**Product:** a five-axis, hand-taught spray-painting arm on a column, with protective covers.

**Who needs it**
- We run small paint lines in customers' plants and build the equipment ourselves. Our own fitters repair it on site.
- It paints helmet shells, which turn on spindles on a conveyor that loops round the arm. The painter leads the gun through one shell by hand, and the arm repeats it.

**Volume and cost**
- 30 a year.
- Middle-priced. Good bought parts are welcome, but nothing that only pays off in large runs.

**Work**
- Load: 2 kg at the nozzle, besides the gun.
- Wrist reach: 800 mm ahead of the swivel axis at 1,000 mm height, and every height from 700 to 1,200 mm at 600 mm ahead.
- Swing: 75° to each side.
- Gun: sprays a 60° fan up to 40° to either side of straight ahead.
- Speeds: swivel and shoulder 90°/s, elbow 120°/s, gun pitch and yaw 240°/s.

**People**
- Leading the gun takes no more than 30 N.
- With power off, a trapped person can push the outstretched arm away with 200 N at the wrist.

**Environment**
- Solvent vapour and paint mist: explosion protection to IEC 60079, IP54.
- Overspray must land on covers that we can renew or on surfaces that wipe clean.

**Fits**
- Floor: four M12 anchors on a 250 mm square. Two 10 mm locating pins, 160 mm apart, are centred on the line between two anchors. Floor plate at most 350 mm square.
- Mass: at most 80 kg.
- Cabinet outside the booth: 200 V, 1,750 W of motor power, 24 V for controls.
- Clean, dry compressed air on site.
- Gun: compact automatic type, 6 bar, G1/8 ports for paint, spraying air and pilot air.

**Design reasoning**

**What the shells ask of the links**

The wrist has to reach 800 mm ahead and cover 700 to 1,200 mm of height at 600 mm. I put the shoulder 900 mm up, with a 500 mm upper arm and a 475 mm forearm. At 600 mm ahead the upper arm then leans 61° for the lowest point and 18° for the highest, inside a range of 30° back to 70° forward. A shoulder at 1,200 mm would have to lean 94° to reach down to 700 mm.

The elbow opens to 150° between the links, so the wrist gets 942 mm from the shoulder.

**Leading it by hand**

Worm gears lock against the hand, so all five axes use planetary reducers, which run backwards. The weight still has to be carried. I estimate up to 76 N m at the shoulder without the payload.

A counterweight 250 mm behind the axis would need 76 / (9.81 × 0.25) = 31 kg, and the arm would weigh about 100 kg. A flat spiral spring does it instead. Its strip is 30 × 5 mm with about 1,080 mm free, which gives 206,000 × 312.5 / 1,080 = 60 N m per radian. It is slack at 3° behind upright and gives 76 N m at 70° forward. The stress there is 76,000 / 125 = 610 MPa, so it is hardened and shot-peened spring steel. The first bend, 12.5 mm in radius, raises it by about 15% to 700 MPa, and the fatigue life there has yet to be calculated. A wedge holds its inner end and a bar clamps its tail.

At the elbow the forearm weighs up to about 11 N m. An air cylinder lies in the 30 mm gap between the links. Its 20 mm bore gives 314 mm² × 0.48 MPa = 150 N, on a lever of up to 72 mm.

**Where the wrist motors go**

Each wrist drive weighs 1.66 kg. Two of them at the wrist would add 3.3 × 9.81 × 0.475 = 15 N m at the elbow, more than the whole forearm gives now, and would sit in the spray. They go into a pod at the elbow end. Two toothed belts run down the forearm to nested shafts: a hollow one for pitch, and one inside it that turns the gun through mitre gears. Pitching therefore also turns the gun, and the controller cancels this.

An eccentric tightens each belt to 220 N a strand. At 8 N m peak, a pulley of 23.9 mm pitch radius shifts 335 N between the strands, so the slack one keeps 220 − 168 = 52 N.

**Five axes against their loads**

The payload acts 58 mm ahead of the yaw axis and 44 mm below the pitch axis.

- Swivel: 400 W, 100 to 1, 100 N m peak. With an estimated 7 kg m² outstretched that is 14 rad/s², or full speed in 0.11 s.
- Shoulder: 750 W, 50 to 1, 112 N m rated. Weight and payload make 76 + 20 = 96 N m, so the motor holds the arm even without its spring.
- Elbow: 400 W, 40 to 1, 40 N m rated, against 11 + 11 = 22 N m without the cylinder.
- Pitch: 100 W, 16 to 1, 4 N m rated. The yaw gears react on this axis too, so the payload takes up to 2 × 9.81 × (0.058 + 0.044) = 2.0 N m, and wrist and gun less than 1 N m.
- Yaw: the same drive, 3 N m rated, against less than 2 N m with the gun on its side.

The motors run at 3,000 rpm. The fastest is the swivel's, at 15 × 100 = 1,500 rpm.

The shoulder and elbow reducers carry their links on their own output bearings, good for 430 and 125 N m of tilt. A sideways push of 200 N at the wrist gives 200 × 0.94 = 188 and 200 × 0.475 = 95 N m. The swivel has a crossed roller ring. At 70° forward the shoulder motor's 150 N m peak and the spring's 76 N m can tilt it together, about 230 N m. That loads it with 2 × 230 / 0.124 = 3.7 kN, against 50.9 kN static. Two stiff bearing sets on one axis would fight, so the swivel reducer only brings torque, through a spring-steel disc 0.4 mm thick. Its shear at the 62 mm hub is 100,000 / (2π × 31² × 0.4) = 41 MPa.

**Solvent vapour**

The five motors weigh 7.4 kg. If flameproof housings merely doubled that, the arm would reach 77 kg, with 2.9 kg of the increase out at the elbow. I use ordinary servo motors and blow clean air through column, shoulder housing, pods and forearm. Four tubes bring 20 l/min each. Three minutes give 240 l, meant as ten changes before power comes on. That allows 24 l of free space, which I still have to add up. The power socket is flameproof. The teaching handle and the release button use intrinsically safe circuits with a socket of their own. The handle itself isn't in the model yet, only its seat on the gun bracket and the socket for its plug, and must be drawn before the leading force is tested.

**Metal, shells and cloth**

At 30 a year nothing pays for a mould or a die.

- Foot and column are welded S235. The column flange is machined after welding, so that its face and bore are true.
- Links, wrist housing and turntable are milled 6061. The shoulder housing has milled 6061 walls under a folded 5052 cover. The upper arm is a 45 mm plate with 35 mm pockets between crossed ribs. The forearm is a milled channel with a 2 mm lid.
- Wrist shafts are turned stainless steel.
- The two pod covers, the wrist cover and the gun boot are printed PA12 with conductive paint. This gives rounded, smooth shells without tooling.
- Column, column head, shoulder housing and upper arm wear antistatic coated cloth, taped on. The fitters can renew all of it with the arm in place.

**Cables and hoses**

Three corrugated conduits hang in loops: one from the column to the shoulder housing, and one from there to each pod. They carry motor, brake, signal and air lines. Three 8 mm tubes for paint, spraying air and pilot air run outside along the upper arm, then hang free to the gun in a sideways bow. That bow is their slack for elbow, pitch and yaw together. The conduits and the bow wear sleeves of 0.3 mm antistatic cloth, wrapped lengthwise and taped, so nothing has to be unplugged to renew them. Conductive tape earths them.

**Putting it together**

1. The swivel drive is lowered into the column. Roller ring, hub, disc and turntable follow.
2. The shoulder drive is built on its own wall. The spring is wedged into the shoulder flange on the bench, and its tail is clamped while it is slack.
3. Upper arm, its cloth, elbow hub and forearm go on, with the balance cylinder vented.
4. The wrist is built as a unit and pushed into the forearm. Drives, belts, lid, covers and gun follow, and the column's sockets go in last.

The elbow motor comes out once its pod cover is off. Its brake goes with it, and the forearm could then drop. So the fitters first set the upper arm upright, fold the forearm down onto its stop and vent the balance cylinder. The forearm's own weight then holds it there. The vented balance cylinder comes out sideways with its pins. The shoulder motor takes its brake along too, and spring and weight could then swing the arm. A lock for the upper arm is missing from the model and must be added. The swivel motor is the awkward one: the turret has to come off first.

**Check against the brief**

- Reach: met. About 940 mm ahead at most, and 800 mm at 1,000 mm height with a 50° lean.
- Heights at 600 mm: met, with leans of 18° to 61°.
- Swing: met, 90° each way.
- Spraying to either side: met, 45° toward the forearm and 100° away from it. At 45° the fan's edge crosses the plane of the forearm's face 51 mm ahead of the pitch axis and 44 mm below it. With the gun pitched back by the full 100°, that point still lies 43 mm from the forearm's centre line, against a half width of 37 mm. Beyond 45° the controller keeps the gun shut, and the spindle has to turn the shell.
- 2 kg load: met by the static torques above.
- Speeds: met by motor speed and ratio.
- Mass: met, estimated at 70 kg.
- Floor: met. The plate is 300 mm square and fits the anchors and pins.
- Power: met, 750 + 2 × 400 + 2 × 100 = 1,750 W, with nothing spare.
- Gun: met. Its three G1/8 ports take the 8 mm tubes.
- 30 N leading force: to be tested, with the tube loop and the conduits in their sleeves, which stiffen them. Spring and cylinder leave up to about 14 N m at the shoulder and 10 N m at the elbow, and the payload adds 20 N. The motors must take up the rest at limited speed.
- Pushing free: to be tested. The brakes slip at 2.5 × 50 / 0.94 = 133 N (shoulder), 1.3 × 100 / 0.95 = 137 N (swivel) and 1.3 × 40 / 0.475 = 109 N (elbow), before gear friction and, upward, the payload's 20 N and any weight left unbalanced. These are rated torques, the least that the brakes hold, so their makers must also give an upper limit.
- Overspray: met where cloth, sleeves or smooth shells cover the arm. The bare tubes from upper arm to foot and the balance cylinder need a wiping trial, or sleeves as well. Left open, the upper arm's pockets and screw recess would catch paint and be hard to wipe. The pockets reach 2 × 45 = 90 mm across, and the cloth taped over them is 96 mm wide. It lies under the conduit and its tie, which is renewed with it. The corrugated conduits have their sleeves because their grooves are no easier to wipe. With a closed hole round the arm's flange, renewing the shoulder's cloth would mean slitting it or taking the upper arm off, so it has a taped seam from that hole to its lower edge.
- IP54: to be tested.
- IEC 60079: to be tested and certified, as are the safety functions.
- Cost: not costed. Whether it is middle-priced needs quotes for bought and milled parts.

Two more trade-offs are mine. The free tube loop catches overspray and can snag. One smooth, renewable antistatic sleeve covers it from the gun to the upper arm, with no cable ties to catch on a shell. A trial beside the shells, over all axis ranges, has to show whether it must also be held clear. The forearm also relies on its balance air, so a pressure switch in the cabinet stops the arm when that falls under 4.3 bar.

The release of the model that follows waits for the tube loop's trial and for the tests, sums and missing pieces still open above.

design.py (build123d, millimetres) builds the pieces and their assembly, and ends with product, the parts list, where each made piece names the folder of its shop programs. Part 1 of 4:

FILE: design.py
"""Five-axis hand-taught spray painting arm on a column, with its protective covers."""

import math
from collections import namedtuple

from build123d import *


# ---- Axes, and the pose
SHOULDER_HEIGHT, UPPER_LENGTH, FORE_LENGTH, YAW_OFFSET = 900, 500, 475, 80
LEAN, ELBOW_ANGLE = 57, 75  # upper arm forward of upright; between the links
LEAN_RANGE, ELBOW_RANGE, SWIVEL_RANGE, WRIST_RANGE = (-30, 70), (45, 150), 90, 100
SPRAY_YAW = -45  # as far toward the forearm as the gun sprays: a fan of 60 degrees still clears it
OVERRUN = 3  # from the end of a range to its stop
UPPER_Y, ELBOW_GAP = -101, 30  # the upper arm's inner face, and from there to the forearm
UPPER_TURN = 90 + LEAN
FORE_TURN = UPPER_TURN + 180 - ELBOW_ANGLE

# ---- Materials, threads and fits
ALUMINIUM, SHEET, STEEL, C45, STAINLESS = "aluminium 6061-T6", "aluminium 5052-H32", "mild steel S235", "steel C45", "stainless steel 303"
SPRING_BAR, SPRING_SHEET = "spring steel", "stainless spring steel 301"
G18 = 9.73  # G1/8, ISO 228
PITCH = {3: 0.5, 4: 0.7, 5: 0.8, 6: 1, 8: 1.25, G18: 0.907, 12: 1, 16: 1.5, 19: 1, 20: 1.5, 22: 1.5, 25: 1.5, 32: 1.5}
CLEAR = {3: 3.4, 4: 4.5, 5: 5.5, 6: 6.6, 8: 9}
HEAD = {3: 5.5, 4: 7, 5: 8.5, 6: 10, 8: 13}
SINK = {4: 8, 5: 10, 6: 11, 8: 15}
COUNTERSINK = {4: 8.96, 5: 11.2}  # ISO 10642
HEX_KEY = {2: 2, 3: 2.5, 4: 3, 5: 4, 6: 5, 8: 6}
DRILL_POINT, LEAD_IN = 140, 0.5
EDGE_BREAK, SHEET_BREAK = 0.5, 0.3  # on the cut edges of painted plate, and of sheet
PLAY, NIP = 0.05, 0.01  # off every spigot, and off the seats of bearings
PRESS, SLIP = 0.02, 0.03  # a pin is tight in one piece and slips into the other
Key = namedtuple("Key", "width height depth hub_depth")
KEYS, KEY_LENGTH = {10: Key(3, 3, 1.8, 1.4), 12: Key(4, 4, 2.5, 1.8), 20: Key(6, 4, 2.5, 1.6)}, 12  # DIN 6885 by shaft; the low form in the hollow one


def ring(diameter, angles):
    return [(diameter / 2 * math.cos(math.radians(a)), diameter / 2 * math.sin(math.radians(a))) for a in angles]


def evenly(count, first=0):
    return [first + k * 360 / count for k in range(count)]


def grid(xs, ys):
    return [(x, y) for x in xs for y in ys]


def flanks(half, spots):
    """Places on the faces x = -half and x = half, for spots (y, z)."""
    return [Pos(side * half, y, z) * Rot(0, side * 90, 0) for side in (-1, 1) for y, z in spots]


# ---- Bought drives
Servo = namedtuple("Servo", "square pilot circle screw flange shaft shaft_length stator brake encoder rotor")
SERVO_750 = Servo(80, 70, 90, 6, 8, 19, 35, 72, 32, 22, 40)
SERVO_400 = Servo(60, 50, 70, 5, 7, 14, 30, 70, 30, 22, 30)
SERVO_100 = Servo(40, 30, 46, 4, 5, 8, 25, 60, 32, 22, 19)
SERVO_PILOT, PLUG_SIZE, PLUG_SCREW_X, PLUG_MOUTH = 2.5, (28, 18, 12), 10, (15, 8.4, 8)
PLUG_NOSE, PLUG_NOSE_LENGTH, PLUG_PLAY = [(-4, -6), (4, -4), (4, 4), (-4, 6)], 4, 0.1
Reducer = namedtuple("Reducer", "pilot nose flange thick circle screw face output centre out_circle out_screw out_depth out_angles pin_angle body back servo ratio")
SHOULDER_SCREW_ANGLES = [side + a for side in (0, 180) for a in (-45, -22.5, 0, 22.5, 45, 90)]
SWIVEL_GEAR = Reducer(90, 23, 118, 7, 109, 5, 30, 63, 31.5, 50, 6, 12, evenly(8)[1:], 0, 90, 85, SERVO_400, 100)  # output to ISO 9409-1-50
SHOULDER_GEAR = Reducer(110, 22, 145, 8, 135, 5, 29, 80, 40, 63, 6, 13, SHOULDER_SCREW_ANGLES, 67.5, 100, 93, SERVO_750, 50)  # circle of ISO 9409-1-63
ELBOW_GEAR = Reducer(64, 14, 86, 4, 79, 4, 19.5, 40, 20, 31.5, 5, 9, evenly(8)[1:], 0, 64, 80, SERVO_400, 40)  # output to ISO 9409-1-31.5
SPIGOT, PIN_LENGTH, PIN_HOLE, SUN_D, GEARHEAD_HUB = 4, 12, 7.5, 12, 28
CLAMP_SCREW, CLAMP_GRIP, CLAMP_Z, CLAMP_SLIT, CLAMP_WALL = 4, 4, 14, 1, 10
GEARHEAD_SIZE, GEARHEAD_PILOT, GEARHEAD_SHAFT, GEARHEAD_INPUT, GEARHEAD_NECK, WRIST_RATIO = 50, 35, 26, 77, 48, 16
GEARHEAD_SHAFT_D, GEARHEAD_SCREWS = 12, ring(44, evenly(4, 45))
Bearing = namedtuple("Bearing", "bore outer width split")
BEARING_6804, BEARING_6800 = Bearing(20, 32, 7, 24), Bearing(10, 19, 5, 13.1)
BUSH_BORE, BUSH_OD, BUSH_L, BUSH_FLANGE, BUSH_WALL, BUSH_CH = 10, 12, 9, 18, 1, 0.6  # ISO 3547
Circlip = namedtuple("Circlip", "groove slot thick lug back gap")
CIRCLIP_10, CIRCLIP_20 = Circlip(9.6, 1.1, 1, 3.3, 1.8, 2.4), Circlip(19, 1.3, 1.2, 4, 2.6, 3.6)  # DIN 471
LUG_THICK, LUG_LENGTH, TABLE_EARTHS_AT, FORE_EARTH, FOOT_EARTH_AT = 1, 14, [(60, 200), (-70, 158)], (0, 39), (25, 135)
COVER_EARTH_AT, EARTH_NUT, LID_WASHER, LID_EARTHS = (-60, -190), (7, 4, 3.2), (3.2, 6, 0.4), 2
BUFFER_D, BUFFER_HEIGHT, BUFFER_STUD = 16, 12, 12
BUMPER_D, BUMPER_HEIGHT, BUMPER_STUD = 30, 20, 13
BUTTON_THREAD, BUTTON_D, BUTTON_HEAD, BUTTON_DEPTH, BUTTON_TRAVEL = 19, 14.5, 22, 37, 2.5
TEACH_THREAD, TEACH_DEPTH, PANEL_NUT, PANEL_PLAY = 16, 13, 3, 0.5
OUTLET_D, OUTLET_LENGTH = 46, 50

# ---- Foot and column
FOOT, FOOT_THICK, FOOT_CORNER, ANCHOR_HOLE = 300, 15, 20, 14
ANCHORS = grid((-125, 125), (-125, 125))
# Two pins place the foot on the deck. They also carry the gauge in which the handle's seat is docked to zero all five axes
FOOT_PIN, FOOT_PINS = 10, grid((-125,), (-80, 80))
COLUMN, COLUMN_WALL, COLUMN_CORNER, COLUMN_TOP = 110, 5, 10, 694
SOCKET_Z, SOCKET_HOLE, SOCKET_FLANGE, SOCKET_BARREL, SOCKET_HEIGHT = 135, 52, (70, 70, 6.5), 60, 42  # flameproof power receptacle
SOCKET_SCREWS = grid((-28, 28), (-28, 28))
SIGNAL_AT, SIGNAL_THREAD, SIGNAL_DEPTH = (25, 250), 20, 10  # the intrinsically safe lines have a socket of their own
INLET_Z, INLETS_X, INLET_THREAD, INLET_DEPTH, INLET_HEAD = 195, (-33, -11, 11, 33), 12, 22, 10  # purge air
OUTLET_Z, SUPPLY_Z, COLUMN_CLIP_Z = 630, 380, 450
BLOCK_AT, BLOCK_SIZE, BLOCK_SCREWS = (80, 105), (20, 76, 32), grid((0,), (-30, 30))
PORTS, BALANCE_PORT_AT = (-16, 0, 16), (-8, 26)
CLOTH, CLOTH_BEND, CLOTH_SEAM, SLEEVE_CLOTH = 1, 1.5, 2, 0.3
SLEEVE_Z, HEAD_WRAP_Z, HEAD_WRAP_ARC = (30, 686), (684, 772), 358
SLEEVE_WINDOWS, WINDOW_CORNER = [(SOCKET_Z + 48, 86, 176), (OUTLET_Z, 50, 50), (SUPPLY_Z, 50, 50), (COLUMN_CLIP_Z + 10, 30, 50)], 4

# ---- Swivel
HEAD_D, FLANGE_THICK, FLANGE_BORE, HEAD_SPIGOT, HEAD_ROOM, HEAD_LEDGE, REGISTER = 175, 12, 92, 98, 134, 14, SPIGOT + 1
FLANGE_STOCK = 15
HEAD_CIRCLE = 148
HEAD_SCREWS, HEAD_PINS = ring(HEAD_CIRCLE, [side + a for side in evenly(4) for a in (-15, 15)]), ring(HEAD_CIRCLE, [0])
ROLLER_BORE, ROLLER_D, ROLLER_WIDTH, ROLLER_PITCH, ROLLER, ROLLER_SINK = 80, 165, 22, 124, 8.8, 5.4
ROLLER_CIRCLE, ROLLER_ANGLES = 148, evenly(10, 216)
ROLLER_SCREWS, TABLE_SCREWS = ring(ROLLER_CIRCLE, ROLLER_ANGLES), ring(97, evenly(10))
TABLE_Z, TABLE_THICK, TABLE_SINK = 795, 15, 6.5
RING_D, RING_GAP, RING_BORE, HUB_D = 112, 14, 70, 62
# The roller ring alone carries the turntable. A steel diaphragm brings the reducer's torque, and gives 0.5 along the axis under 0.8 kN.
FLEX_Z, FLEX_THICK, FLEX_FREE, FLEX_ROOM, FLEX_BORE, FLEX_WASHER = TABLE_Z + 2, 0.4, 88, 1.5, 32, 5
HEAD_Z = COLUMN_TOP + FLANGE_THICK
SWIVEL_GEAR_Z = HEAD_Z + HEAD_LEDGE + SWIVEL_GEAR.thick
HUB_Z = SWIVEL_GEAR_Z + SWIVEL_GEAR.face
ROLLER_Z = TABLE_Z - RING_GAP - ROLLER_WIDTH
SEAL_D, SEAL_THICK, SEAL_SQUEEZE, HEAD_GAP = 171.5, 4, 0.8, 1.5
SEAL_Z = TABLE_Z - SEAL_THICK + SEAL_SQUEEZE
STOP_WIDTH, STOP_THICK, STOP_SINK, STOP_ARC, STOP_SCREWS = 15, 12, 7, 122, 4
PAD_ARC = 180 - SWIVEL_RANGE - OVERRUN - math.degrees(math.asin(BUFFER_D / ROLLER_CIRCLE)) - STOP_ARC / 2  # 25 long: 8 of crush takes 7.7 J
SWIVEL_BUFFER = (0, ROLLER_CIRCLE / 2)

# ---- Shoulder housing
HOUSING_HALF, HOUSING_NEAR, HOUSING_FAR, HOUSING_TOP = 112, -95, 220, 83
FLOOR_Z = TABLE_Z + TABLE_THICK
FLOOR = FLOOR_Z - SHOULDER_HEIGHT
CHEEK_THICK, CHEEK_RIM, CHEEK_POCKET, COVER_THICK, COVER_BEND = 10, 22, 6, 1.5, 2
CHEEK_SCREWS_X, COVER_SCREWS_Z = (-100, -48, 48, 100), (-60, 0, 60)
CHEEKS_Y = (HOUSING_NEAR + CHEEK_THICK / 2, HOUSING_FAR - CHEEK_THICK / 2)
HOOD_HALF = HOUSING_HALF + COVER_THICK + 2.5  # over the screw heads
HOOD_HOLE, HOOD_RELIEF, COVER_HOLE, COVER_HEM = 116, 0.5, 5, FLOOR_Z - 5
DRIVE_CHEEK_Y, DRIVE_CHEEK_THICK, DRIVE_CHEEK_R, DRIVE_CHEEK_NECK, EAR_HALF, EAR_HEIGHT = -6, 18, 76, 64, 111, 18
EAR_SCREWS_X, CHEEK_DOWELS_X = (-104, -89, 89, 104), (-56, 56)
EAR_Y = DRIVE_CHEEK_Y - DRIVE_CHEEK_THICK / 2
FLANGE_Y = DRIVE_CHEEK_Y - SHOULDER_GEAR.face
FLANGE_LENGTH = FLANGE_Y - UPPER_Y
DRUM_D, DRUM_FROM, DRUM_BORE, DRUM_WAY = 100, 52, 24, 104
SHOULDER_SEAL, ELBOW_SEAL = (DRUM_D, 112, 6), (50, 68, 7)
CRANK_R, CRANK_THICK, CRANK_WING, CRANK_TIP, CRANK_BLEND = -FLOOR - BUMPER_HEIGHT, 16, 61, 15, 12
CRANK_FACES = (180 - LEAN_RANGE[1] - OVERRUN, 180 - LEAN_RANGE[0] + OVERRUN)  # each lands flat on its bumper
BUMPERS = grid((-46, 46), (-41,))
# The balance spring is slack at a lean of SPRING_REST, where it is fitted, and gives 60 N m a radian to either side of that.
# It is shot-peened, and works from -230 to 610 MPa over the whole range
SPRING_WIDTH, SPRING_THICK, SPRING_Y, SPRING_REST = 30, 5, -68.5, -3
# A thread-locked screw draws a wedge along the flange's slot; it grips the spring's inner end with 30 kN, so that this never lifts
SLOT_ANGLE, SLOT_ROOT, SLOT_CORNER, TANG_OFFSET = 112.5, 21, 3.1, 4.5
WEDGE_Z, WEDGE_SIZE, WEDGE_ANGLE, WEDGE_EDGE, WEDGE_SINK = 45, (24, 8, 18), 3, 1, 6
SPRING_KNEE, SPRING_COILS = (12.5, 106), (51, 56, 61, 65)  # radius and angle of the first bend; radius of each arc after it
ANCHOR_AT, ANCHOR_SIZE, ANCHOR_FEET, CLAMP_BAR = (90, SPRING_Y), (25, SPRING_WIDTH, 46), grid((-6.5, 6.5), (-9.5, 9.5)), 10
TAIL_X, TAIL_LIFT, TAIL_SCREWS = ANCHOR_AT[0] - (ANCHOR_SIZE[0] + SPRING_THICK) / 2, 2, grid((0,), (13, 31))
WRIST_PORT, ELBOW_PORT, SUPPLY_PORT = (-26, 185), (82, 112), (80, 178)
BUTTON_AT, BUTTON_WELL = (-66, 30), 28  # sunk against knocks, and under the hood's flap, out of the mist
BOARD_AT, BOARD_SIZE, BOARD_HOLES, BOARD_HOLE, BOARD_LIFT = (-76, 85), (110, 66, 1.6), grid((-51, 51), (-29, 29)), 3.2, 10
BRAKES = ("yaw", "pitch", "swivel", "elbow", "shoulder")
BOARD_PLUGS = {"cabinet": (-11, -22), **{joint: (16 * k - 40, 20) for k, joint in enumerate(BRAKES)}}

# ---- Upper arm and elbow
ARM_HALF, ARM_THICK, ARM_BOSS_R, ARM_BLEND, ARM_EDGE = 51, 45, 58, 40, 1
RECESS_D, RECESS_DEPTH, RECESS_SINK, RECESS_LAND = 80, 18, 5, 55
ARM_CLOTH_HALF, ARM_CLOTH_GAP = 48, 68.5  # it covers recess and pockets, and ends at this radius round the elbow, just off the pod cover
ARM_WALL, RIB, POCKET_DEPTH, POCKET_CORNER, POCKET_BLEND, TRUSS_NODES, POD_LAND = 6, 7, 35, 6.5, 3, (50, 250, 450), 70
ARM_CLIPS_X, ARM_CLIP_Z, ARM_PIN = (250, 445), 6, ring(SHOULDER_GEAR.out_circle, [SHOULDER_GEAR.pin_angle + 180])
TIE_X, TIE_WIDTH, TIE_THICK = 195, 7.6, 1.6
COLLAR_SCREWS, POD_COLLAR_BORE, POD_COLLAR, POD_FLOOR, POD_PLAY, POD_LUG = ring(99, evenly(4, 45)), 88, 110, 10, 0.6, 4.5
POD_WALL, POD_EDGE = 2.5, 10
POD_ROWS = [(0, 66, 58, 58, 50, 57), (90, 68, 58, 54, 42, 34), (240, 64, 54, 50, 28, 18)]  # height, back, front, half width, corner radii
POD_PORT_X, POD_PORT_Z, PORT_BOSS, PORT_THICK, PORT_PLAY = -70, 29, 38, 9.5, 0.4
ELBOW_HUB_D, ELBOW_HUB_THICK, ELBOW_HUB_PILOT, ELBOW_HUB_ROOM, ELBOW_HUB_FLOOR = 94, ELBOW_GAP - 1, 48, 42, 13
ELBOW_HUB_LENGTH = ELBOW_GAP + ARM_THICK - ELBOW_GEAR.face
ELBOW_BUFFER_R, FORE_SCREWS, FORE_PIN = 45, ring(60, evenly(8, 22.5)), (30, 0)
# An air cylinder between the links lifts the forearm with up to 10.8 N m: 150 N at 4.8 bar. A guard on its rod keeps the mist off.
# Once it is vented its pins are free of load, and it comes out sideways with them
STRUT_CRANK, STRUT_ANCHOR, HUB_FLAT, HUB_FLAT_ANGLE = ring(144, [25])[0], (180, 13.5), 37, 70
STRUT_BORE, STRUT_STROKE, STRUT_BARREL, STRUT_CAP, STRUT_CAP_LENGTH, STRUT_PISTON = 20, 125, 21.3, 22, 16, 28
STRUT_ROD, STRUT_NECK, STRUT_THREAD, STRUT_EYE, STRUT_EYE_THICK = 8, 9, 20, 22, 11
STRUT_FRONT = STRUT_EYE / 2 + 2 * STRUT_CAP_LENGTH + STRUT_PISTON + STRUT_STROKE
STRUT_PIN, STRUT_PIN_BORE, STRUT_COLLAR, STRUT_PIN_LENGTH = 8, 5.2, 14, 20.8
ROD_END_LENGTH, ROD_END_THREAD, ROD_END_THICK, ROD_END_SHANK, BALL_D, BALL_WIDTH = 36, 16, 9, 12.5, 15.9, 12  # ISO 12240-4, M8
GUARD_D, GUARD_BORE, GUARD_END, GUARD_LENGTH, GUARD_FLATS = 26, 23.5, 6, 146, (19, 4)
ROD_SHOULDER = ROD_END_LENGTH + GUARD_END
STRUT_LENGTH = STRUT_FRONT + STRUT_NECK + ROD_SHOULDER + STRUT_STROKE

# ---- Forearm and wrist drives
FORE_HALF, FORE_TIP_R, FORE_THICK, FORE_BACK, FORE_BACK_R, FORE_NOSE = 44, 36, 42, 73, 30, 490
FORE_WALL, FORE_RIM, FORE_CORNER, FORE_FLOOR, HUB_SEAT, FORE_FLARE = 4, 10, 8.5, 8, 5, (62, 86)
# A purge tube runs between the belts' strands, clipped to ribs in the floor, and blows between the wrist pulleys into the nose
PURGE_CLIPS_X, PURGE_Y, PURGE_END, PURGE_SPACER, FLOOR_RIB = (61, 185, 310, 432), -14, 446, (3.2, 6, 14), 10
FORE_HOLLOWS = [(-56, 56, 67, HUB_SEAT), *[(a + FLOOR_RIB / 2, b - FLOOR_RIB / 2, 54, 3) for a, b in zip(PURGE_CLIPS_X, PURGE_CLIPS_X[1:])]]  # from, to, width, floor left
LID_THICK, LID_BOSS_R, LID_GAP, LID_CORNER = 2, 4.5, 0.5, 1
CROWN_R, CROWN_END_R, CROWN_Y, PLATE_THICK, CROWN_DEPTH, CROWN_EDGE = 76, 67, -194, 4, 107, 22
FORE_TAPER = (FORE_HALF - FORE_TIP_R) / (FORE_NOSE - CROWN_R)
LID_SCREWS = [(x, side * (FORE_HALF - (x - CROWN_R) * FORE_TAPER - LID_BOSS_R)) for x in range(120, 441, 80) for side in (-1, 1)] + [(FORE_NOSE + FORE_TIP_R - LID_BOSS_R, 0)]
PLATE_WINDOW, PILLARS, PILLAR_LENGTH = (140, 62, 20), [(-28, -222), (28, -222), (0, 49)], 100
PLATE_SCREWS, TEACH_AT = [(-12, 39), (12, 39), (-38, -39), (38, -39)], (0, -185)
CROWN_PORT_ANGLE, CROWN_PORT_R, CROWN_PORT_Z = 123, 80, -44
PLATE_Z, LID_Z = -FORE_THICK - PLATE_THICK, -FORE_THICK - LID_THICK
BELT_PITCH, BELT_WIDTH, PULLEY_TEETH, PITCH_BELT_TEETH, YAW_BELT_TEETH = 5, 10, 30, 235, 205  # AT5
BELT_LAND, BELT_BACK, BELT_TOOTH = 0.61, 0.9, [(-1.75, 0), (-1.2, 1.2), (1.2, 1.2), (1.75, 0)]
PULLEY_R = PULLEY_TEETH * BELT_PITCH / 2 / math.pi
PULLEY_FLANGE, PULLEY_FACE, PULLEY_RIM = 51, 11, 1
PULLEY_LENGTH, PULLEY_MIDDLE = PULLEY_FACE + 3 * PULLEY_RIM, PULLEY_FACE / 2 + 2 * PULLEY_RIM
PITCH_DRIVE_X, YAW_DRIVE_X = (FORE_LENGTH - (teeth - PULLEY_TEETH) * BELT_PITCH / 2 for teeth in (PITCH_BELT_TEETH, YAW_BELT_TEETH))
PITCH_PULLEY_Z, YAW_PULLEY_Z = -FORE_FLOOR, -25
MOUNT_OUTLINE, MOUNT_CORNER, MOUNT_THICK = [(19, 45), (-19, 45), (-33, 0), (-19, -45), (33, -45), (33, 0)], 6, 5
MOUNT_SLIDE, MOUNT_SCREWS = 4, [(-12, 39), (12, 39), (25, -39)]
CAM_D, CAM_BORE, CAM_THROW, CAM_Y, CAM_FLATS, CAM_HEIGHT = 11, 4.1, 1.5, 39, 9, 9  # one eccentric draws each belt tight, to 220 N a strand
WELL_D, WELL_BORE, WELL_DEPTH = 57, 51, PITCH_PULLEY_Z - YAW_PULLEY_Z
CAM_SCREWS = grid((PITCH_DRIVE_X, YAW_DRIVE_X), (CAM_Y,))
DRIVE_SCREWS = [(at + hand * x, y) for at, hand in ((PITCH_DRIVE_X, 1), (YAW_DRIVE_X, -1)) for x, y in MOUNT_SCREWS]

# ---- Wrist
CARTRIDGE_D, CARTRIDGE_LENGTH, CARTRIDGE_BORE, CARTRIDGE_FLANGE, CARTRIDGE_FLANGE_THICK = 38, 38, 28, 70, 4
CARTRIDGE_NOSE, CARTRIDGE_SCREWS = 44, ring(58, evenly(6))
STOP_PIN, STOP_PIN_LENGTH, PITCH_STOP_R, TRACK_WIDTH, TRACK_DEPTH, TRACK_REACH = 5, 14, 20.5, 5.5, 4, 3.5
SHROUD_D, SHROUD_BORE, SHROUD_LENGTH, SHROUD_WALL, SHROUD_GAP = 50, 47, 16, 1.5, 0.2
WRIST_SHAFT, COLLAR_D, PITCH_COLLAR_D, PITCH_BORE, PITCH_HEAD = 10, 12.5, 23, 11, 28
MITRE_MODULE, MITRE_TEETH, MITRE_FACE, MITRE_TOE, MITRE_BACK, MITRE_HUB, BACKLASH = 1.25, 20, 5.3, 8.5, 22, 20, 0.08
MITRE_KEY, SPACER_BORE, END_PLAY, END_WASHER = 15.5, 10.1, 0.15, (4.3, 12, 1.6)
INPUT_KEYS = (YAW_OFFSET - MITRE_KEY, YAW_PULLEY_Z - PULLEY_MIDDLE)
WRIST_HALF, WRIST_NECK, WRIST_TOP, WRIST_CORNER = 21, 40, MITRE_BACK + BEARING_6800.width, 3.2
GEAR_ROOM, GEAR_FLOOR, BEARING_RELIEF = 29, -14.5, 15
NECK_SCREW_Y, NECK_BORE_END, WRIST_COVER_SCREWS = 32, 3, grid((-15, 15), (0,))
CAP_D, CAP_THICK, CAP_BOSS, CAP_HEIGHT, CAP_ROOF, CAP_SCREWS = 42, 3, 23, 8, 2, ring(35.5, evenly(4, 45))
TOOL_FLANGE, TOOL_FLANGE_THICK, TOOL_FACE, TOOL_CIRCLE = 40, 6, -27.5, 31.5  # ISO 9409-1-31.5-4-M5
TOOL_SCREWS, TOOL_PIN = ring(TOOL_CIRCLE, evenly(4, 45)), (-TOOL_CIRCLE / 2, 0)
BRACKET_TOP, BRACKET_THICK, BRACKET_BACK = -23.5, 8.5, 56
# The teaching handle is off while the arm replays. It seats under the bracket's cranked tail, behind the boot: M8 between two pins of 6
HANDLE_X, HANDLE_PINS_Y, HANDLE_STEP, HANDLE_DROP, HANDLE_THICK = 46, (-14, 14), 31, 2.5, 14

# ---- Gun, its covers and its tubes
GUN_FRONT, GUN_BACK, GUN_WIDTH, GUN_HEIGHT, NOZZLE_X = -32, 18, 46, 24, -66
GUN_X, GUN_Z = (GUN_FRONT + GUN_BACK) / 2, BRACKET_TOP - BRACKET_THICK - GUN_HEIGHT / 2
GUN_SCREWS, GUN_SINK, BOOT_SCREWS = grid((-26,), (-9, 9)), 6, grid((-14, 4), (0,))
GUN_PIN, GUN_PIN_LENGTH, GUN_PINS = 4, 8, grid((-26, 5), (0,))
GUN_PIN_Z = BRACKET_TOP - BRACKET_THICK - GUN_PIN_LENGTH / 2
AIR_CAP_RING, AIR_CAP_D, GUN_NECK = 36, 26, 22
# The tubes leave the gun's outer side and rise in the boot's round cheek, which passes the wrist's neck at either end of the yaw.
BOOT_FRONT, BOOT_BACK, BOOT_FLOOR, BOOT_WALL, BOOT_EDGE = -35, 29, -59, 2, 5
BOOT_CENTRE, BOOT_R, BOOT_Y, BOOT_RIM = (13, -5), 50, (-68, -40), BRACKET_TOP - HANDLE_DROP
WRIST_COVER_HALF, WRIST_COVER_TOP, TUBE_EXIT_ANGLE, TUBE_EXIT = WRIST_HALF + BOOT_WALL + 0.5, 39, 48, 19
GUN_ELBOW_RISE, GUN_ELBOW_REACH, GUN_ELBOW_ANGLE = 29, 23.5, 65
Fitting = namedtuple("Fitting", "tube thread stud d length grip bore")
FITTING_8, FITTING_4 = Fitting(8, G18, 6, 13.8, 21, 18.5, 6), Fitting(4, 5, 4, 9.8, 16.5, 15, 2.5)
Clip = namedtuple("Clip", "bore wall reach width hole")
CLIP_18, CLIP_4 = Clip(18, 1.5, 16, 12, 5.3), Clip(4, 1.2, 10, 10, 3.4)
Conduit = namedtuple("Conduit", "d thread bore flats bend rise reach")
NW17, NW29 = Conduit(21.2, 25, 18, 30, 26, 34, 50), Conduit(34.5, 32, 27, 41, 35, 43, 60)
SLEEVED_17 = NW17.d + 2 * SLEEVE_CLOTH
GLAND_LENGTH, GLAND_THREAD = 36, 15

# ---- Frames: z of each link runs along its axis, toward the elbow pod's side
SIDE = Rot(90, 0, 0)
FLIP = Rot(180, 0, 0)
ALONG = Rot(0, 90, 0)
SHOULDER = Pos(0, 0, SHOULDER_HEIGHT) * SIDE
UPPER = Pos(0, UPPER_Y, 0) * SHOULDER * Rot(0, 0, UPPER_TURN)
ELBOW = UPPER * Pos(UPPER_LENGTH, 0, 0)
POD = ELBOW * Pos(0, 0, ARM_THICK)
FORE = ELBOW * Pos(0, 0, -ELBOW_GAP) * Rot(0, 0, FORE_TURN - UPPER_TURN)
CROWN = FORE * Pos(0, 0, PLATE_Z)
TIP = FORE * Pos(FORE_LENGTH, 0, 0)
WRIST = TIP * Rot(0, 0, -FORE_TURN)
TOOL = WRIST * Pos(0, 0, YAW_OFFSET) * SIDE.inverse()
COLUMN_FACE = Pos(0, COLUMN / 2, 0) * Rot(90, 180, 0)  # y up the column, z out of its far face
POD_PORT = Pos(POD_PORT_X, 0, POD_PORT_Z) * Rot(0, -90, 0)
POD_SCREWS = [Rot(0, 0, a) * Pos(POD_COLLAR / 2 + POD_LUG, 0, POD_FLOOR / 2) * Rot(0, 90, 0) for a in (-90, 0, 90)]
COLUMN_EARTH = COLUMN_FACE * Pos(0, SOCKET_Z, COLUMN_WALL - COLUMN) * Rot(0, 0, -90)  # reached through the socket's hole
TABLE_EARTHS = [Pos(x, y, TABLE_THICK) * Rot(0, 0, 180) for x, y in TABLE_EARTHS_AT]
COVER_STUD = flanks(HOUSING_HALF + COVER_THICK, [COVER_EARTH_AT])[0]
CROWN_PORT = Rot(0, 0, CROWN_PORT_ANGLE) * Pos(CROWN_PORT_R, 0, CROWN_PORT_Z) * Rot(0, 90, -90)
WEDGE = Rot(0, 0, SLOT_ANGLE) * Pos(SLOT_ROOT, TANG_OFFSET - SPRING_THICK / 2, WEDGE_Z) * Rot(0, 90, 0)  # its thin end, on the strip
WEDGE_HOLE = Pos(0, -WEDGE_SIZE[1] / 2, WEDGE_SIZE[2] / 2) * Rot(0, -90, 0)
WEDGE_SCREW = WEDGE * WEDGE_HOLE * Pos(0, 0, FLANGE_LENGTH - WEDGE_Z)
TABLE_BOARD = Pos(*BOARD_AT, TABLE_THICK) * Rot(0, 0, -90)
FOOT_EARTH, BLOCK_EARTH = Pos(*FOOT_EARTH_AT, FOOT_THICK) * Rot(0, 0, 180), Pos(0, 8, BLOCK_SIZE[2]) * Rot(0, 0, 180)
ARM_CLIPS = [Pos(x, -ARM_HALF, ARM_CLIP_Z) * Rot(90, 0, -90) for x in ARM_CLIPS_X]
COLUMN_CLIP = COLUMN_FACE * Pos(0, COLUMN_CLIP_Z, 0) * Rot(0, 0, -90)
BLOCK_PORTS = flanks(BLOCK_SIZE[0] / 2, grid(PORTS, (BLOCK_SIZE[2] / 2,)))[:3]
BALANCE_PORT = flanks(BLOCK_SIZE[0] / 2, [BALANCE_PORT_AT])[0]
STRUT_PORT, STRUT_VENT = (Pos(x, 1 - STRUT_CAP / 2, 0) * SIDE for x in ((STRUT_EYE + STRUT_CAP_LENGTH) / 2, STRUT_FRONT - STRUT_CAP_LENGTH / 2))
PURGE_CLIP_HOLES = [Pos(x, PURGE_Y + CLIP_4.reach, -FORE_FLOOR) * Rot(180, 0, -90) for x in PURGE_CLIPS_X]
CHEEK_FOOT_HOLES = [Pos(x, FLOOR, CHEEK_THICK / 2) * SIDE for x in CHEEK_SCREWS_X]
CHEEK_SIDE_HOLES = flanks(HOUSING_HALF, grid(COVER_SCREWS_Z, (CHEEK_THICK / 2,)))
COVER_SCREWS = flanks(HOUSING_HALF + COVER_THICK, grid(COVER_SCREWS_Z, [-y for y in CHEEKS_Y]))
EAR_HOLES, EAR_DOWELS = ([Pos(x, FLOOR, DRIVE_CHEEK_THICK / 2) * SIDE for x in xs] for xs in (EAR_SCREWS_X, CHEEK_DOWELS_X))
TAIL_HOLES = flanks(ANCHOR_SIZE[0] / 2, TAIL_SCREWS)[2:]
ELBOW_BUFFER = Pos(ELBOW_BUFFER_R, 0, 0) * FLIP
GEARHEAD_MOTOR = Pos(0, -GEARHEAD_NECK, -GEARHEAD_INPUT) * Rot(-90, 0, -90)
SET_SCREW = Pos(0, 0, -PULLEY_MIDDLE) * Rot(0, -90, 0)
PITCH_HEAD_HOLES = flanks(PITCH_HEAD / 2, [(0, YAW_OFFSET - NECK_SCREW_Y)])
NECK_SCREWS = flanks(WRIST_HALF, [(NECK_SCREW_Y, 0)])
GUN_NOSE = Pos(GUN_FRONT, 0, GUN_Z) * Rot(0, -90, 0)
GUN_PORTS = [Pos(GUN_X + x, -GUN_WIDTH / 2, GUN_Z) * SIDE * Rot(0, 0, GUN_ELBOW_ANGLE) for x in PORTS]
GUN_EARTH = Pos(GUN_BACK, -8, GUN_Z) * Rot(0, 90, -90)
TUBE_WAY = Pos(BOOT_CENTRE[0], -GUN_WIDTH / 2 - GUN_ELBOW_RISE, BOOT_CENTRE[1]) * Rot(0, 90 - TUBE_EXIT_ANGLE, 0) * Pos(0, 0, BOOT_R)
PITCH_STOP = Pos(0, WRIST_NECK, PITCH_STOP_R) * Rot(-90, 0, 0)
ON_BASE = (Align.CENTER, Align.CENTER, Align.MIN)
UNDER_TOP = (Align.CENTER, Align.CENTER, Align.MAX)


# ---- Features that many pieces share
def above(spots, z):
    return [Pos(x, y, z) for x, y in spots]


def below(spots, z):
    return [Pos(x, y, z) * FLIP for x, y in spots]


def half_section(*corners):
    """Half the section of a turned piece from corners (diameter, z); a third number chamfers that corner."""
    points = [Vector(c[0] / 2, c[1]) for c in corners]
    outline = []
    for k, (point, corner) in enumerate(zip(points, corners)):
        neighbours = (points[k - 1], points[(k + 1) % len(points)])
        outline += [point + (n - point).normalized() * corner[2] for n in neighbours] if len(corner) > 2 else [point]
    with BuildSketch(Plane.XZ) as section:
        with BuildLine():
            Polyline(outline, close=True)
        make_face()
    return section.sketch


def blind_holes(places, d, depth):
    point = d / 2 / math.tan(math.radians(DRILL_POINT / 2))
    with Locations(*places):
        add(Solid.revolve(half_section((0, 0), (d, 0), (d, -depth), (0, -depth - point)).face(), 360, Axis.Z), mode=Mode.SUBTRACT)


def plain_holes(places, d, depth):
    with Locations(*places):
        Cylinder(d / 2, depth, align=UNDER_TOP, mode=Mode.SUBTRACT)


def tap_drill(thread):
    return round(thread - PITCH[thread] + 0.01, 1)


def tapped_holes(places, thread, depth):
    blind_holes(places, tap_drill(thread), depth + 3 * PITCH[thread])
    plain_holes(places, thread, depth)


def reamed_holes(places, d, depth):
    blind_holes(places, round(d) - 0.2, depth + 1)
    plain_holes(places, d, depth)


def sunk_holes(places, screw, sink, depth):
    plain_holes(places, CLEAR[screw], depth)
    plain_holes(places, SINK[screw], sink)


def seat(place, d, depth):
    """A bore with a lead-in."""
    plain_holes([place], d, depth)
    with Locations(place):
        Cone(d / 2, d / 2 + LEAD_IN, LEAD_IN, align=UNDER_TOP, mode=Mode.SUBTRACT)


def key_place(shaft, z):
    return Pos(shaft / 2 - KEYS[shaft].depth, 0, z) * Rot(0, 90, 0)


def keyway(shaft, z):
    with Locations(key_place(shaft, z)):
        add(make_key(shaft), mode=Mode.SUBTRACT)


def stop_track(radius, width, start, end):
    """The track of a stop pin that swings from start to end; the track's ends are the joint's stops."""
    with BuildSketch() as track:
        with BuildLine(mode=Mode.PRIVATE) as middle:
            CenterArc((0, 0), radius, start - OVERRUN, end - start + 2 * OVERRUN)
        SlotArc(middle.wire(), width)
    return track.sketch


# ---- Base
def make_foot_plate():
    with BuildPart() as plate:
        with BuildSketch():
            RectangleRounded(FOOT, FOOT, FOOT_CORNER)
        extrude(amount=FOOT_THICK)
        chamfer(plate.faces().filter_by(Plane.XY).edges(), EDGE_BREAK)
        for spots, d in ((ANCHORS, ANCHOR_HOLE), (FOOT_PINS, FOOT_PIN)):
            with Locations(*above(spots, FOOT_THICK)):
                CounterSinkHole(d / 2, d / 2 + EDGE_BREAK, counter_sink_angle=90)
        plain_holes([Pos(*BLOCK_AT) * p for p in above(BLOCK_SCREWS, FOOT_THICK)], 6, FOOT_THICK)
        tapped_holes([FOOT_EARTH], 4, 8)
    return plate.part


def make_column():
    with BuildPart() as column:
        with BuildSketch(Plane.XY.offset(FOOT_THICK)):
            RectangleRounded(COLUMN, COLUMN, COLUMN_CORNER)
            offset(amount=-COLUMN_WALL, mode=Mode.SUBTRACT)
        extrude(amount=COLUMN_TOP - FOOT_THICK)
        plain_holes([COLUMN_FACE * Pos(0, SOCKET_Z)], SOCKET_HOLE, COLUMN_WALL)
        plain_holes([COLUMN_FACE * Pos(x, SOCKET_Z + y) for x, y in SOCKET_SCREWS], 5, COLUMN_WALL)
        plain_holes([COLUMN_FACE * Pos(*SIGNAL_AT)], SIGNAL_THREAD, COLUMN_WALL)
        plain_holes([COLUMN_FACE * Pos(x, INLET_Z) for x in INLETS_X], INLET_THREAD, COLUMN_WALL)
        plain_holes([COLUMN_FACE * Pos(0, SUPPLY_Z)], NW29.thread, COLUMN_WALL)
        plain_holes([COLUMN_FACE * Pos(0, OUTLET_Z)], NW17.thread, COLUMN_WALL)
        plain_holes([COLUMN_CLIP], 5, COLUMN_WALL)
        plain_holes([COLUMN_EARTH], 4, COLUMN_WALL)
    return column.part


def make_column_flange():
    """Its face, register and holes are cut once the column is welded and stress-relieved."""
    with BuildPart() as flange:
        Cylinder(HEAD_D / 2 - LEAD_IN, FLANGE_THICK, align=ON_BASE)
        Hole(FLANGE_BORE / 2)
        seat(Pos(0, 0, FLANGE_THICK), HEAD_SPIGOT, REGISTER)
        plain_holes(above(HEAD_SCREWS, FLANGE_THICK), CLEAR[8], FLANGE_THICK)
        reamed_holes(above(HEAD_PINS, FLANGE_THICK), 6 + SLIP, PIN_HOLE)
    return flange.part


def make_column_head():
    shelf, groove, top = ROLLER_Z - HEAD_Z, SEAL_Z - HEAD_Z, TABLE_Z - HEAD_GAP - HEAD_Z
    with BuildPart() as head:
        revolve(half_section(
            (SWIVEL_GEAR.pilot, 0), (FLANGE_BORE, 0), (FLANGE_BORE, -SPIGOT),
            (HEAD_SPIGOT - PLAY, -SPIGOT, LEAD_IN), (HEAD_SPIGOT - PLAY, 0), (HEAD_D, 0, LEAD_IN), (HEAD_D, top, LEAD_IN),
            (SEAL_D, top), (SEAL_D, groove), (ROLLER_D, groove, LEAD_IN), (ROLLER_D, shelf), (HEAD_ROOM, shelf, LEAD_IN), (HEAD_ROOM, HEAD_LEDGE),
            (SWIVEL_GEAR.pilot, HEAD_LEDGE, LEAD_IN)), Axis.Z)
        tapped_holes(below(HEAD_SCREWS, 0), 8, 16)
        reamed_holes(below(HEAD_PINS, 0), 6 - PRESS, PIN_HOLE)
        tapped_holes(above(ROLLER_SCREWS, shelf), 5, 10)
        plain_holes(above(case_screws(SWIVEL_GEAR), HEAD_LEDGE), SWIVEL_GEAR.screw, HEAD_LEDGE)
    return head.part


def make_swivel_hub():
    top, spigot = FLEX_Z - HUB_Z, SWIVEL_GEAR.centre - 2 * PLAY
    with BuildPart() as hub:
        revolve(half_section((0, -SPIGOT), (spigot, -SPIGOT, LEAD_IN), (spigot, 0), (HUB_D, 0, LEAD_IN), (HUB_D, top, LEAD_IN), (0, top)), Axis.Z)
        plain_holes(above(output_screws(SWIVEL_GEAR), top), CLEAR[6], top)
        reamed_holes(below(output_pin(SWIVEL_GEAR), 0), 6 - PRESS, PIN_HOLE)
    return hub.part


def make_swivel_ring():
    top, spigot, rim = FLEX_Z - TABLE_Z + RING_GAP, ROLLER_BORE - PLAY, RING_D - PLAY
    with BuildPart() as spacer:
        revolve(half_section(
            (RING_BORE, -SPIGOT), (spigot, -SPIGOT, LEAD_IN), (spigot, 0), (rim, 0, LEAD_IN), (rim, top, LEAD_IN), (FLEX_FREE, top, LEAD_IN),
            (FLEX_FREE, top - FLEX_ROOM), (RING_BORE, top - FLEX_ROOM, LEAD_IN)), Axis.Z)
        plain_holes(above(TABLE_SCREWS, top), CLEAR[5], top)
    return spacer.part


def make_flex_plate():
    with BuildPart() as plate:
        add(make_ring(FLEX_BORE, RING_D - 1, FLEX_THICK))
        plain_holes(below(TABLE_SCREWS, 0), CLEAR[5], FLEX_THICK)
        plain_holes(below(output_screws(SWIVEL_GEAR), 0), CLEAR[6], FLEX_THICK)
    return plate.part


def make_flex_washer():
    with BuildPart() as washer:
        add(make_ring(FLEX_BORE, HUB_D, FLEX_WASHER))
        plain_holes(below(output_screws(SWIVEL_GEAR), 0), CLEAR[6], FLEX_WASHER)
    return washer.part


def stop_sector(arc):
    with BuildSketch() as sector:
        Circle((ROLLER_CIRCLE + STOP_WIDTH) / 2)
        Circle((ROLLER_CIRCLE - STOP_WIDTH) / 2, mode=Mode.SUBTRACT)
        Polygon((0, 0), *ring(2 * ROLLER_CIRCLE, (270 - arc / 2, 270, 270 + arc / 2)), align=None, mode=Mode.INTERSECT)
    return sector.sketch


def make_stop_block():
    with BuildPart() as block:
        extrude(stop_sector(STOP_ARC), STOP_THICK)
        sunk_holes(above(ROLLER_SCREWS[:STOP_SCREWS], STOP_THICK), 5, STOP_SINK, STOP_THICK)
    return block.part


def make_stop_pad():
    with BuildPart() as pad:  # 90 Shore A
        extrude(stop_sector(PAD_ARC), STOP_THICK)
    return pad.part


def make_swivel_seal():
    with BuildPart() as seal:
        Cylinder(SEAL_D / 2 - 0.2, SEAL_THICK, align=ON_BASE)
        Hole(ROLLER_D / 2)
    return seal.part


def make_supply_block():
    length, _, height = BLOCK_SIZE
    with BuildPart() as block:
        with BuildSketch():
            RectangleRounded(*BLOCK_SIZE[:2], 3)
        extrude(amount=height)
        plain_holes(above(BLOCK_SCREWS, height), CLEAR[6], height)
        plain_holes(BLOCK_PORTS, G18, length)  # G1/8 both ends: paint, spraying air, pilot air
        plain_holes([BALANCE_PORT], FITTING_4.thread, length)
        tapped_holes([BLOCK_EARTH], 4, 7)
    return block.part


def make_column_sleeve():
    with BuildPart() as sleeve:
        with BuildSketch(Plane.XY.offset(SLEEVE_Z[0])):
            RectangleRounded(COLUMN + 2 * CLOTH, COLUMN + 2 * CLOTH, COLUMN_CORNER + CLOTH)
            RectangleRounded(COLUMN, COLUMN, COLUMN_CORNER, mode=Mode.SUBTRACT)
            Rectangle(CLOTH_SEAM, COLUMN, align=(Align.CENTER, Align.MIN), mode=Mode.SUBTRACT)
        extrude(amount=SLEEVE_Z[1] - SLEEVE_Z[0])
        with BuildSketch(Plane(COLUMN_FACE)):
            for z, width, height in SLEEVE_WINDOWS:
                with Locations((0, z)):
                    RectangleRounded(width, height, WINDOW_CORNER)
        extrude(amount=CLOTH, mode=Mode.SUBTRACT)
    return sleeve.part


def make_head_wrap():
    with BuildPart() as wrap:
        low, high = HEAD_WRAP_Z
        revolve(half_section((HEAD_D, low), (HEAD_D + 2 * CLOTH, low), (HEAD_D + 2 * CLOTH, high), (HEAD_D, high)), Axis.Z, HEAD_WRAP_ARC)
    return wrap.part


# ---- Shoulder
def make_turntable():
    flex_top = FLEX_Z + FLEX_THICK - TABLE_Z
    with BuildPart() as table:
        with Locations((0, (HOUSING_NEAR + HOUSING_FAR) / 2)):
            Box(2 * HOUSING_HALF, HOUSING_FAR - HOUSING_NEAR, TABLE_THICK, align=ON_BASE)
        seat(FLIP, RING_D, flex_top)
        plain_holes([FLIP], FLEX_FREE, flex_top + FLEX_ROOM)
        Hole(RING_BORE / 2)
        sunk_holes(above(TABLE_SCREWS, TABLE_THICK), 5, TABLE_SINK, TABLE_THICK)
        plain_holes([Pos(*ANCHOR_AT) * p for p in below(ANCHOR_FEET, 0)], CLEAR[6], TABLE_THICK)
        plain_holes(below(grid(CHEEK_SCREWS_X, CHEEKS_Y), 0), CLEAR[5], TABLE_THICK)
        plain_holes(below([*grid(EAR_SCREWS_X, (EAR_Y,)), *BUMPERS, SWIVEL_BUFFER], 0), 8, TABLE_THICK)
        reamed_holes(above(grid(CHEEK_DOWELS_X, (EAR_Y,)), TABLE_THICK), 6 - PRESS, PIN_HOLE)
        plain_holes(below([WRIST_PORT, ELBOW_PORT], 0), NW17.thread, TABLE_THICK)
        plain_holes(below([SUPPLY_PORT], 0), NW29.thread, TABLE_THICK)
        tapped_holes([TABLE_BOARD * p for p in above(BOARD_HOLES, 0)], 3, 7)
        tapped_holes(TABLE_EARTHS, 4, 8)
    return table.part


def cheek_blank():
    with BuildPart() as cheek:
        with BuildSketch() as outline:
            with Locations((0, FLOOR)):
                Rectangle(2 * HOUSING_HALF, HOUSING_TOP - FLOOR, align=(Align.CENTER, Align.MIN))
            fillet(outline.vertices().group_by(Axis.Y)[-1], COVER_BEND + 0.5)
        extrude(amount=CHEEK_THICK)
        tapped_holes(CHEEK_FOOT_HOLES, 5, 12)
        tapped_holes(CHEEK_SIDE_HOLES, 4, 10)
    return cheek.part


def make_near_cheek():
    with BuildPart() as cheek:
        add(cheek_blank())
        Hole(DRUM_WAY / 2)
        seat(Pos(0, 0, CHEEK_THICK), *SHOULDER_SEAL[1:])
    return cheek.part


def make_far_cheek():
    with BuildPart() as cheek:
        add(cheek_blank())
        with BuildSketch(Plane.XY.offset(CHEEK_THICK)):
            with Locations(((BUTTON_AT[0] + HOUSING_HALF) / 2, (FLOOR + HOUSING_TOP) / 2)):
                RectangleRounded(HOUSING_HALF - BUTTON_AT[0] - 2 * CHEEK_RIM, HOUSING_TOP - FLOOR - 2 * CHEEK_RIM, 15)
        extrude(amount=-CHEEK_POCKET, mode=Mode.SUBTRACT)
        seat(Pos(*BUTTON_AT) * FLIP, BUTTON_WELL, CHEEK_POCKET)
        plain_holes(below([BUTTON_AT], 0), BUTTON_THREAD + PANEL_PLAY, CHEEK_THICK)
    return cheek.part


def make_drive_cheek():
    with BuildPart() as cheek:
        with BuildSketch() as outline:
            Circle(DRIVE_CHEEK_R)
            with Locations((0, FLOOR)):
                Rectangle(2 * DRIVE_CHEEK_NECK, -FLOOR, align=(Align.CENTER, Align.MIN))
                Rectangle(2 * EAR_HALF, EAR_HEIGHT, align=(Align.CENTER, Align.MIN))
            fillet([v for v in outline.vertices() if abs(abs(v.X) - DRIVE_CHEEK_NECK) < 0.1], 10.5)
        extrude(amount=DRIVE_CHEEK_THICK)
        seat(FLIP, SHOULDER_GEAR.pilot, DRIVE_CHEEK_THICK)
        plain_holes(below(case_screws(SHOULDER_GEAR), 0), SHOULDER_GEAR.screw, DRIVE_CHEEK_THICK)
        plain_holes(EAR_HOLES, CLEAR[8], EAR_HEIGHT)
        reamed_holes(EAR_DOWELS, 6 + SLIP, PIN_HOLE)
    return cheek.part

def arch(half, top, bend, thick, hem=TABLE_Z):
    """Section of a sheet folded down both sides of the housing, from its inside sizes."""
    with BuildSketch() as section:
        for grow, mode in ((thick, Mode.ADD), (0, Mode.SUBTRACT)):
            with Locations((0, top + grow)):
                RectangleRounded(2 * (half + grow), 4 * top, bend + grow, align=(Align.CENTER, Align.MAX), mode=mode)
        split(bisect_by=Plane.XZ.offset(SHOULDER_HEIGHT - hem), keep=Keep.BOTTOM)
    return section.sketch


def make_shoulder_cover():
    with BuildPart() as cover:  # bedded on peelable liquid gasket
        with BuildSketch(Plane.XY.offset(-HOUSING_FAR)):
            add(arch(HOUSING_HALF, HOUSING_TOP, COVER_BEND, COVER_THICK, COVER_HEM))
        extrude(amount=HOUSING_FAR - HOUSING_NEAR)
        cut_faces = cover.faces().filter_by(Plane.XY) + cover.faces().group_by(Axis.Y)[0]
        chamfer([edge for edge in cut_faces.edges() if edge.length > 2 * COVER_THICK], SHEET_BREAK)
        plain_holes(COVER_SCREWS, COVER_HOLE, COVER_THICK)
        plain_holes([COVER_STUD], CLEAR[4], COVER_THICK)
    return cover.part


def make_shoulder_hood():
    top, half_length = HOUSING_TOP + COVER_THICK, (HOUSING_FAR - HOUSING_NEAR) / 2
    with BuildPart() as hood:
        with BuildSketch():
            add(arch(HOOD_HALF, top, CLOTH_BEND, CLOTH))
        extrude(amount=half_length - HOOD_RELIEF, both=True)
        with BuildSketch(Plane.ZY):
            add(arch(half_length + CLOTH_BEND, top, CLOTH_BEND, CLOTH))
        extrude(amount=HOOD_HALF - CLOTH_BEND - HOOD_RELIEF, both=True)
        Cylinder(HOOD_HOLE / 2, 2 * half_length, align=ON_BASE, mode=Mode.SUBTRACT)
        # The taped seam, by which the hood comes off past the arm's flange
        Box(CLOTH_SEAM, 2 * half_length, 2 * half_length, align=(Align.CENTER, Align.MAX, Align.MIN), mode=Mode.SUBTRACT)
    return hood.part


def wedge_outline(start, end, beyond=0):
    """From the wedge's sloping back to this far beyond the face that it presses on the strip."""
    back = [(x, -WEDGE_SIZE[1] - x * math.tan(math.radians(WEDGE_ANGLE))) for x in (start, end)]
    return [*back, (end, beyond), (start, beyond)]


def spring_slot():
    with BuildSketch(Plane(WEDGE)) as slot:
        Polygon(*wedge_outline(WEDGE_Z - DRUM_FROM + 0.3, WEDGE_Z - CRANK_THICK + SPIGOT, SPRING_THICK), align=None)
        fillet(slot.vertices(), SLOT_CORNER)
    return slot.sketch


def make_spring_wedge():
    length, _, height = WEDGE_SIZE
    with BuildPart() as wedge:
        with BuildSketch() as outline:
            Polygon(*wedge_outline(0, length), align=None)
            fillet(outline.vertices(), 1.2)
        extrude(amount=height)
        chamfer(wedge.edges().group_by(Axis.Z)[-1], WEDGE_EDGE)
        tapped_holes([WEDGE_HOLE], 5, 15)
    return wedge.part


def make_shoulder_flange():
    """Carries the upper arm and the stop crank, and is the arbor of the balance spring."""
    spigot, neck, end = SHOULDER_GEAR.centre - PLAY, SHOULDER_GEAR.output, FLANGE_LENGTH + SPIGOT
    with BuildPart() as flange:
        revolve(half_section(
            (DRUM_BORE, -SPIGOT), (spigot, -SPIGOT, LEAD_IN), (spigot, CRANK_THICK), (neck, CRANK_THICK, LEAD_IN), (neck, DRUM_FROM), (DRUM_D, DRUM_FROM, LEAD_IN),
            (DRUM_D, FLANGE_LENGTH, 1.5), (spigot, FLANGE_LENGTH), (spigot, end, LEAD_IN), (DRUM_BORE, end)), Axis.Z)
        extrude(spring_slot(), neck / 2, mode=Mode.SUBTRACT)
        sunk_holes([WEDGE_SCREW], 5, WEDGE_SINK, FLANGE_LENGTH - WEDGE_Z)
        plain_holes(below(output_screws(SHOULDER_GEAR), 0), CLEAR[6], FLANGE_LENGTH)
        reamed_holes(below(output_pin(SHOULDER_GEAR), CRANK_THICK) + above(ARM_PIN, FLANGE_LENGTH), 6 - PRESS, PIN_HOLE)
    return flange.part


def make_stop_crank():
    wing = [(CRANK_R, 0), (CRANK_R, CRANK_WING), (CRANK_R - CRANK_TIP, CRANK_WING)]
    front, rear = ([Vector(x, side * y).rotate(Axis.Z, angle) for x, y in wing] for side, angle in zip((-1, 1), CRANK_FACES))
    with BuildPart() as crank:
        with BuildSketch() as outline:
            with BuildLine():
                CenterArc((0, 0), CRANK_R, CRANK_FACES[0], CRANK_FACES[1] - CRANK_FACES[0])
                Polyline(*rear, *reversed(front))
            make_face()
            Circle(SHOULDER_GEAR.output / 2)
            fillet([outline.vertices().sort_by_distance(tip[-1])[2] for tip in (front, rear)], CRANK_BLEND)
        extrude(amount=CRANK_THICK)
        seat(Pos(0, 0, CRANK_THICK), SHOULDER_GEAR.centre, CRANK_THICK)
        plain_holes(below(output_screws(SHOULDER_GEAR), 0), CLEAR[6], CRANK_THICK)
        plain_holes(below(output_pin(SHOULDER_GEAR), 0), 6 + SLIP, CRANK_THICK)
    return crank.part


def spring_way():
    """The strip's middle line: out of the flange's slot, nearly three times round it, and down to the anchor."""
    start = (UPPER_TURN + SLOT_ANGLE) % 360
    with BuildLine() as way:
        leg = Line(*[Vector(x, TANG_OFFSET).rotate(Axis.Z, start) for x in (SLOT_ROOT + 0.5, SHOULDER_GEAR.output / 2)])
        for radius, angle in [SPRING_KNEE, *zip(SPRING_COILS, (start + 90 - SPRING_KNEE[1], 180, 180, 180))]:
            leg = JernArc(leg @ 1, leg % 1, radius, -angle)
        leg = JernArc(leg @ 1, leg % 1, (TAIL_X - (leg @ 1).X) / 2, -180)
        Line(leg @ 1, (TAIL_X, FLOOR + TAIL_LIFT))
    return way.wire()


def make_balance_spring():
    way = spring_way()
    with BuildPart() as spring:
        with BuildSketch(Plane(way @ 0, (0, 0, 1), way % 0)):
            Rectangle(SPRING_WIDTH, SPRING_THICK)
        sweep(path=way)
        plain_holes([Pos(ANCHOR_AT[0], FLOOR) * SIDE.inverse() * p for p in TAIL_HOLES], CLEAR[8], ANCHOR_SIZE[0] + SPRING_THICK)
    return spring.part


def make_spring_anchor():
    with BuildPart() as anchor:
        Box(*ANCHOR_SIZE, align=ON_BASE)
        fillet(anchor.edges().filter_by(Axis.Y).group_by(Axis.Z)[-1], 3)
        plain_holes(TAIL_HOLES, CLEAR[8], ANCHOR_SIZE[0])
        tapped_holes(below(ANCHOR_FEET, 0), 6, 12)
    return anchor.part


def make_spring_clamp():
    with BuildPart() as clamp:
        with BuildSketch():
            with Locations((0, TAIL_LIFT)):
                RectangleRounded(SPRING_WIDTH, ANCHOR_SIZE[2] - 2 * TAIL_LIFT, 3, align=(Align.CENTER, Align.MIN))
        extrude(amount=CLAMP_BAR)
        plain_holes(below(TAIL_SCREWS, 0), 8, CLAMP_BAR)
    return clamp.part


def make_brake_board():
    with BuildPart() as board:
        Box(*BOARD_SIZE, align=ON_BASE)
        plain_holes(below(BOARD_HOLES, 0), BOARD_HOLE, BOARD_SIZE[2])
    return board.part


# ---- Upper arm
def make_upper_arm():
    elbow, inside, floor = Pos(UPPER_LENGTH, 0, 0), ARM_HALF - ARM_WALL, ARM_THICK - RECESS_DEPTH
    with BuildPart() as arm:
        with BuildSketch() as outline:
            with Locations((UPPER_LENGTH / 2, 0)):
                SlotCenterToCenter(UPPER_LENGTH, 2 * ARM_HALF)
            with Locations(elbow):
                Circle(ARM_BOSS_R)
            fillet(outline.vertices().filter_by_position(Axis.X, UPPER_LENGTH / 2, UPPER_LENGTH), ARM_BLEND)
        extrude(amount=ARM_THICK)
        chamfer(arm.edges().group_by(Axis.Z)[-1], ARM_EDGE)
        with BuildSketch(Plane.XY.offset(ARM_THICK)):  # pockets between crossed ribs
            with Locations((UPPER_LENGTH / 2, 0)):
                Rectangle(UPPER_LENGTH, 2 * inside)
            with Locations(Rot(0, 0, 180)):
                Circle(RECESS_LAND, mode=Mode.SUBTRACT)
            with Locations(elbow):
                Circle(POD_LAND, mode=Mode.SUBTRACT)
            for start, end in zip(TRUSS_NODES, TRUSS_NODES[1:]):
                slope = math.degrees(math.atan2(2 * inside, end - start))
                with Locations(((start + end) / 2, 0)):
                    for side in (-1, 1):
                        Rectangle(1.5 * (end - start), RIB, rotation=side * slope, mode=Mode.SUBTRACT)
            offset(amount=-POCKET_CORNER)
            offset(amount=POCKET_CORNER)
        extrude(amount=-POCKET_DEPTH, mode=Mode.SUBTRACT)
        fillet(arm.faces().filter_by(Plane.XY).group_by(Axis.Z)[1].edges(), POCKET_BLEND)
        chamfer([edge for rim in arm.faces().sort_by(Axis.Z)[-1].inner_wires() for edge in rim.edges()], LEAD_IN)
        seat(Pos(0, 0, ARM_THICK), RECESS_D, RECESS_DEPTH)
        sunk_holes(above(output_screws(SHOULDER_GEAR), floor), 6, RECESS_SINK, ARM_THICK)
        seat(FLIP, SHOULDER_GEAR.centre, REGISTER)
        reamed_holes(below(ARM_PIN, 0), 6 + SLIP, PIN_HOLE)
        seat(elbow * Pos(0, 0, ARM_THICK), ELBOW_GEAR.pilot, ARM_THICK)
        seat(elbow * FLIP, *ELBOW_SEAL[1:])
        tapped_holes([elbow * p for p in above(case_screws(ELBOW_GEAR), ARM_THICK)], ELBOW_GEAR.screw, 10)
        tapped_holes([elbow * p for p in above(COLLAR_SCREWS, ARM_THICK)], 4, 10)
        tapped_holes([elbow * ELBOW_BUFFER], 8, BUFFER_STUD + 3)
        tapped_holes(below([STRUT_ANCHOR], 0), 5, 11)
        tapped_holes(ARM_CLIPS, 5, 9)
    return arm.part


def make_arm_cloth():
    with BuildPart() as cloth:
        with BuildSketch():
            with Locations((UPPER_LENGTH / 2, 0)):
                SlotCenterToCenter(UPPER_LENGTH, 2 * ARM_CLOTH_HALF)
            with Locations((UPPER_LENGTH, 0)):
                Circle(ARM_CLOTH_GAP, mode=Mode.SUBTRACT)
        extrude(amount=CLOTH)
    return cloth.part


def pod_body(wall):
    with BuildPart() as body:
        for height, back, front, half, back_r, front_r in POD_ROWS:
            with BuildSketch(Plane.XY.offset(height - wall)) as section:
                with Locations(((front - back) / 2, 0)):
                    Rectangle(front + back - 2 * wall, 2 * (half - wall))
                fillet(section.vertices().group_by(Axis.X)[0], back_r - wall)
                fillet(section.vertices().group_by(Axis.X)[-1], front_r - wall)
        loft()
        fillet(body.faces().sort_by(Axis.Z)[-1].edges(), POD_EDGE - wall)
        if wall:
            split(bisect_by=Plane.XY.offset(POD_FLOOR))
    return body.part


def make_pod_collar():
    with BuildPart() as collar:
        Cylinder(POD_COLLAR / 2, POD_FLOOR, align=ON_BASE)
        Hole(POD_COLLAR_BORE / 2)
        plain_holes(below(COLLAR_SCREWS, 0), CLEAR[4], POD_FLOOR)
        plain_holes(POD_SCREWS, 4, POD_COLLAR / 2)
    return collar.part
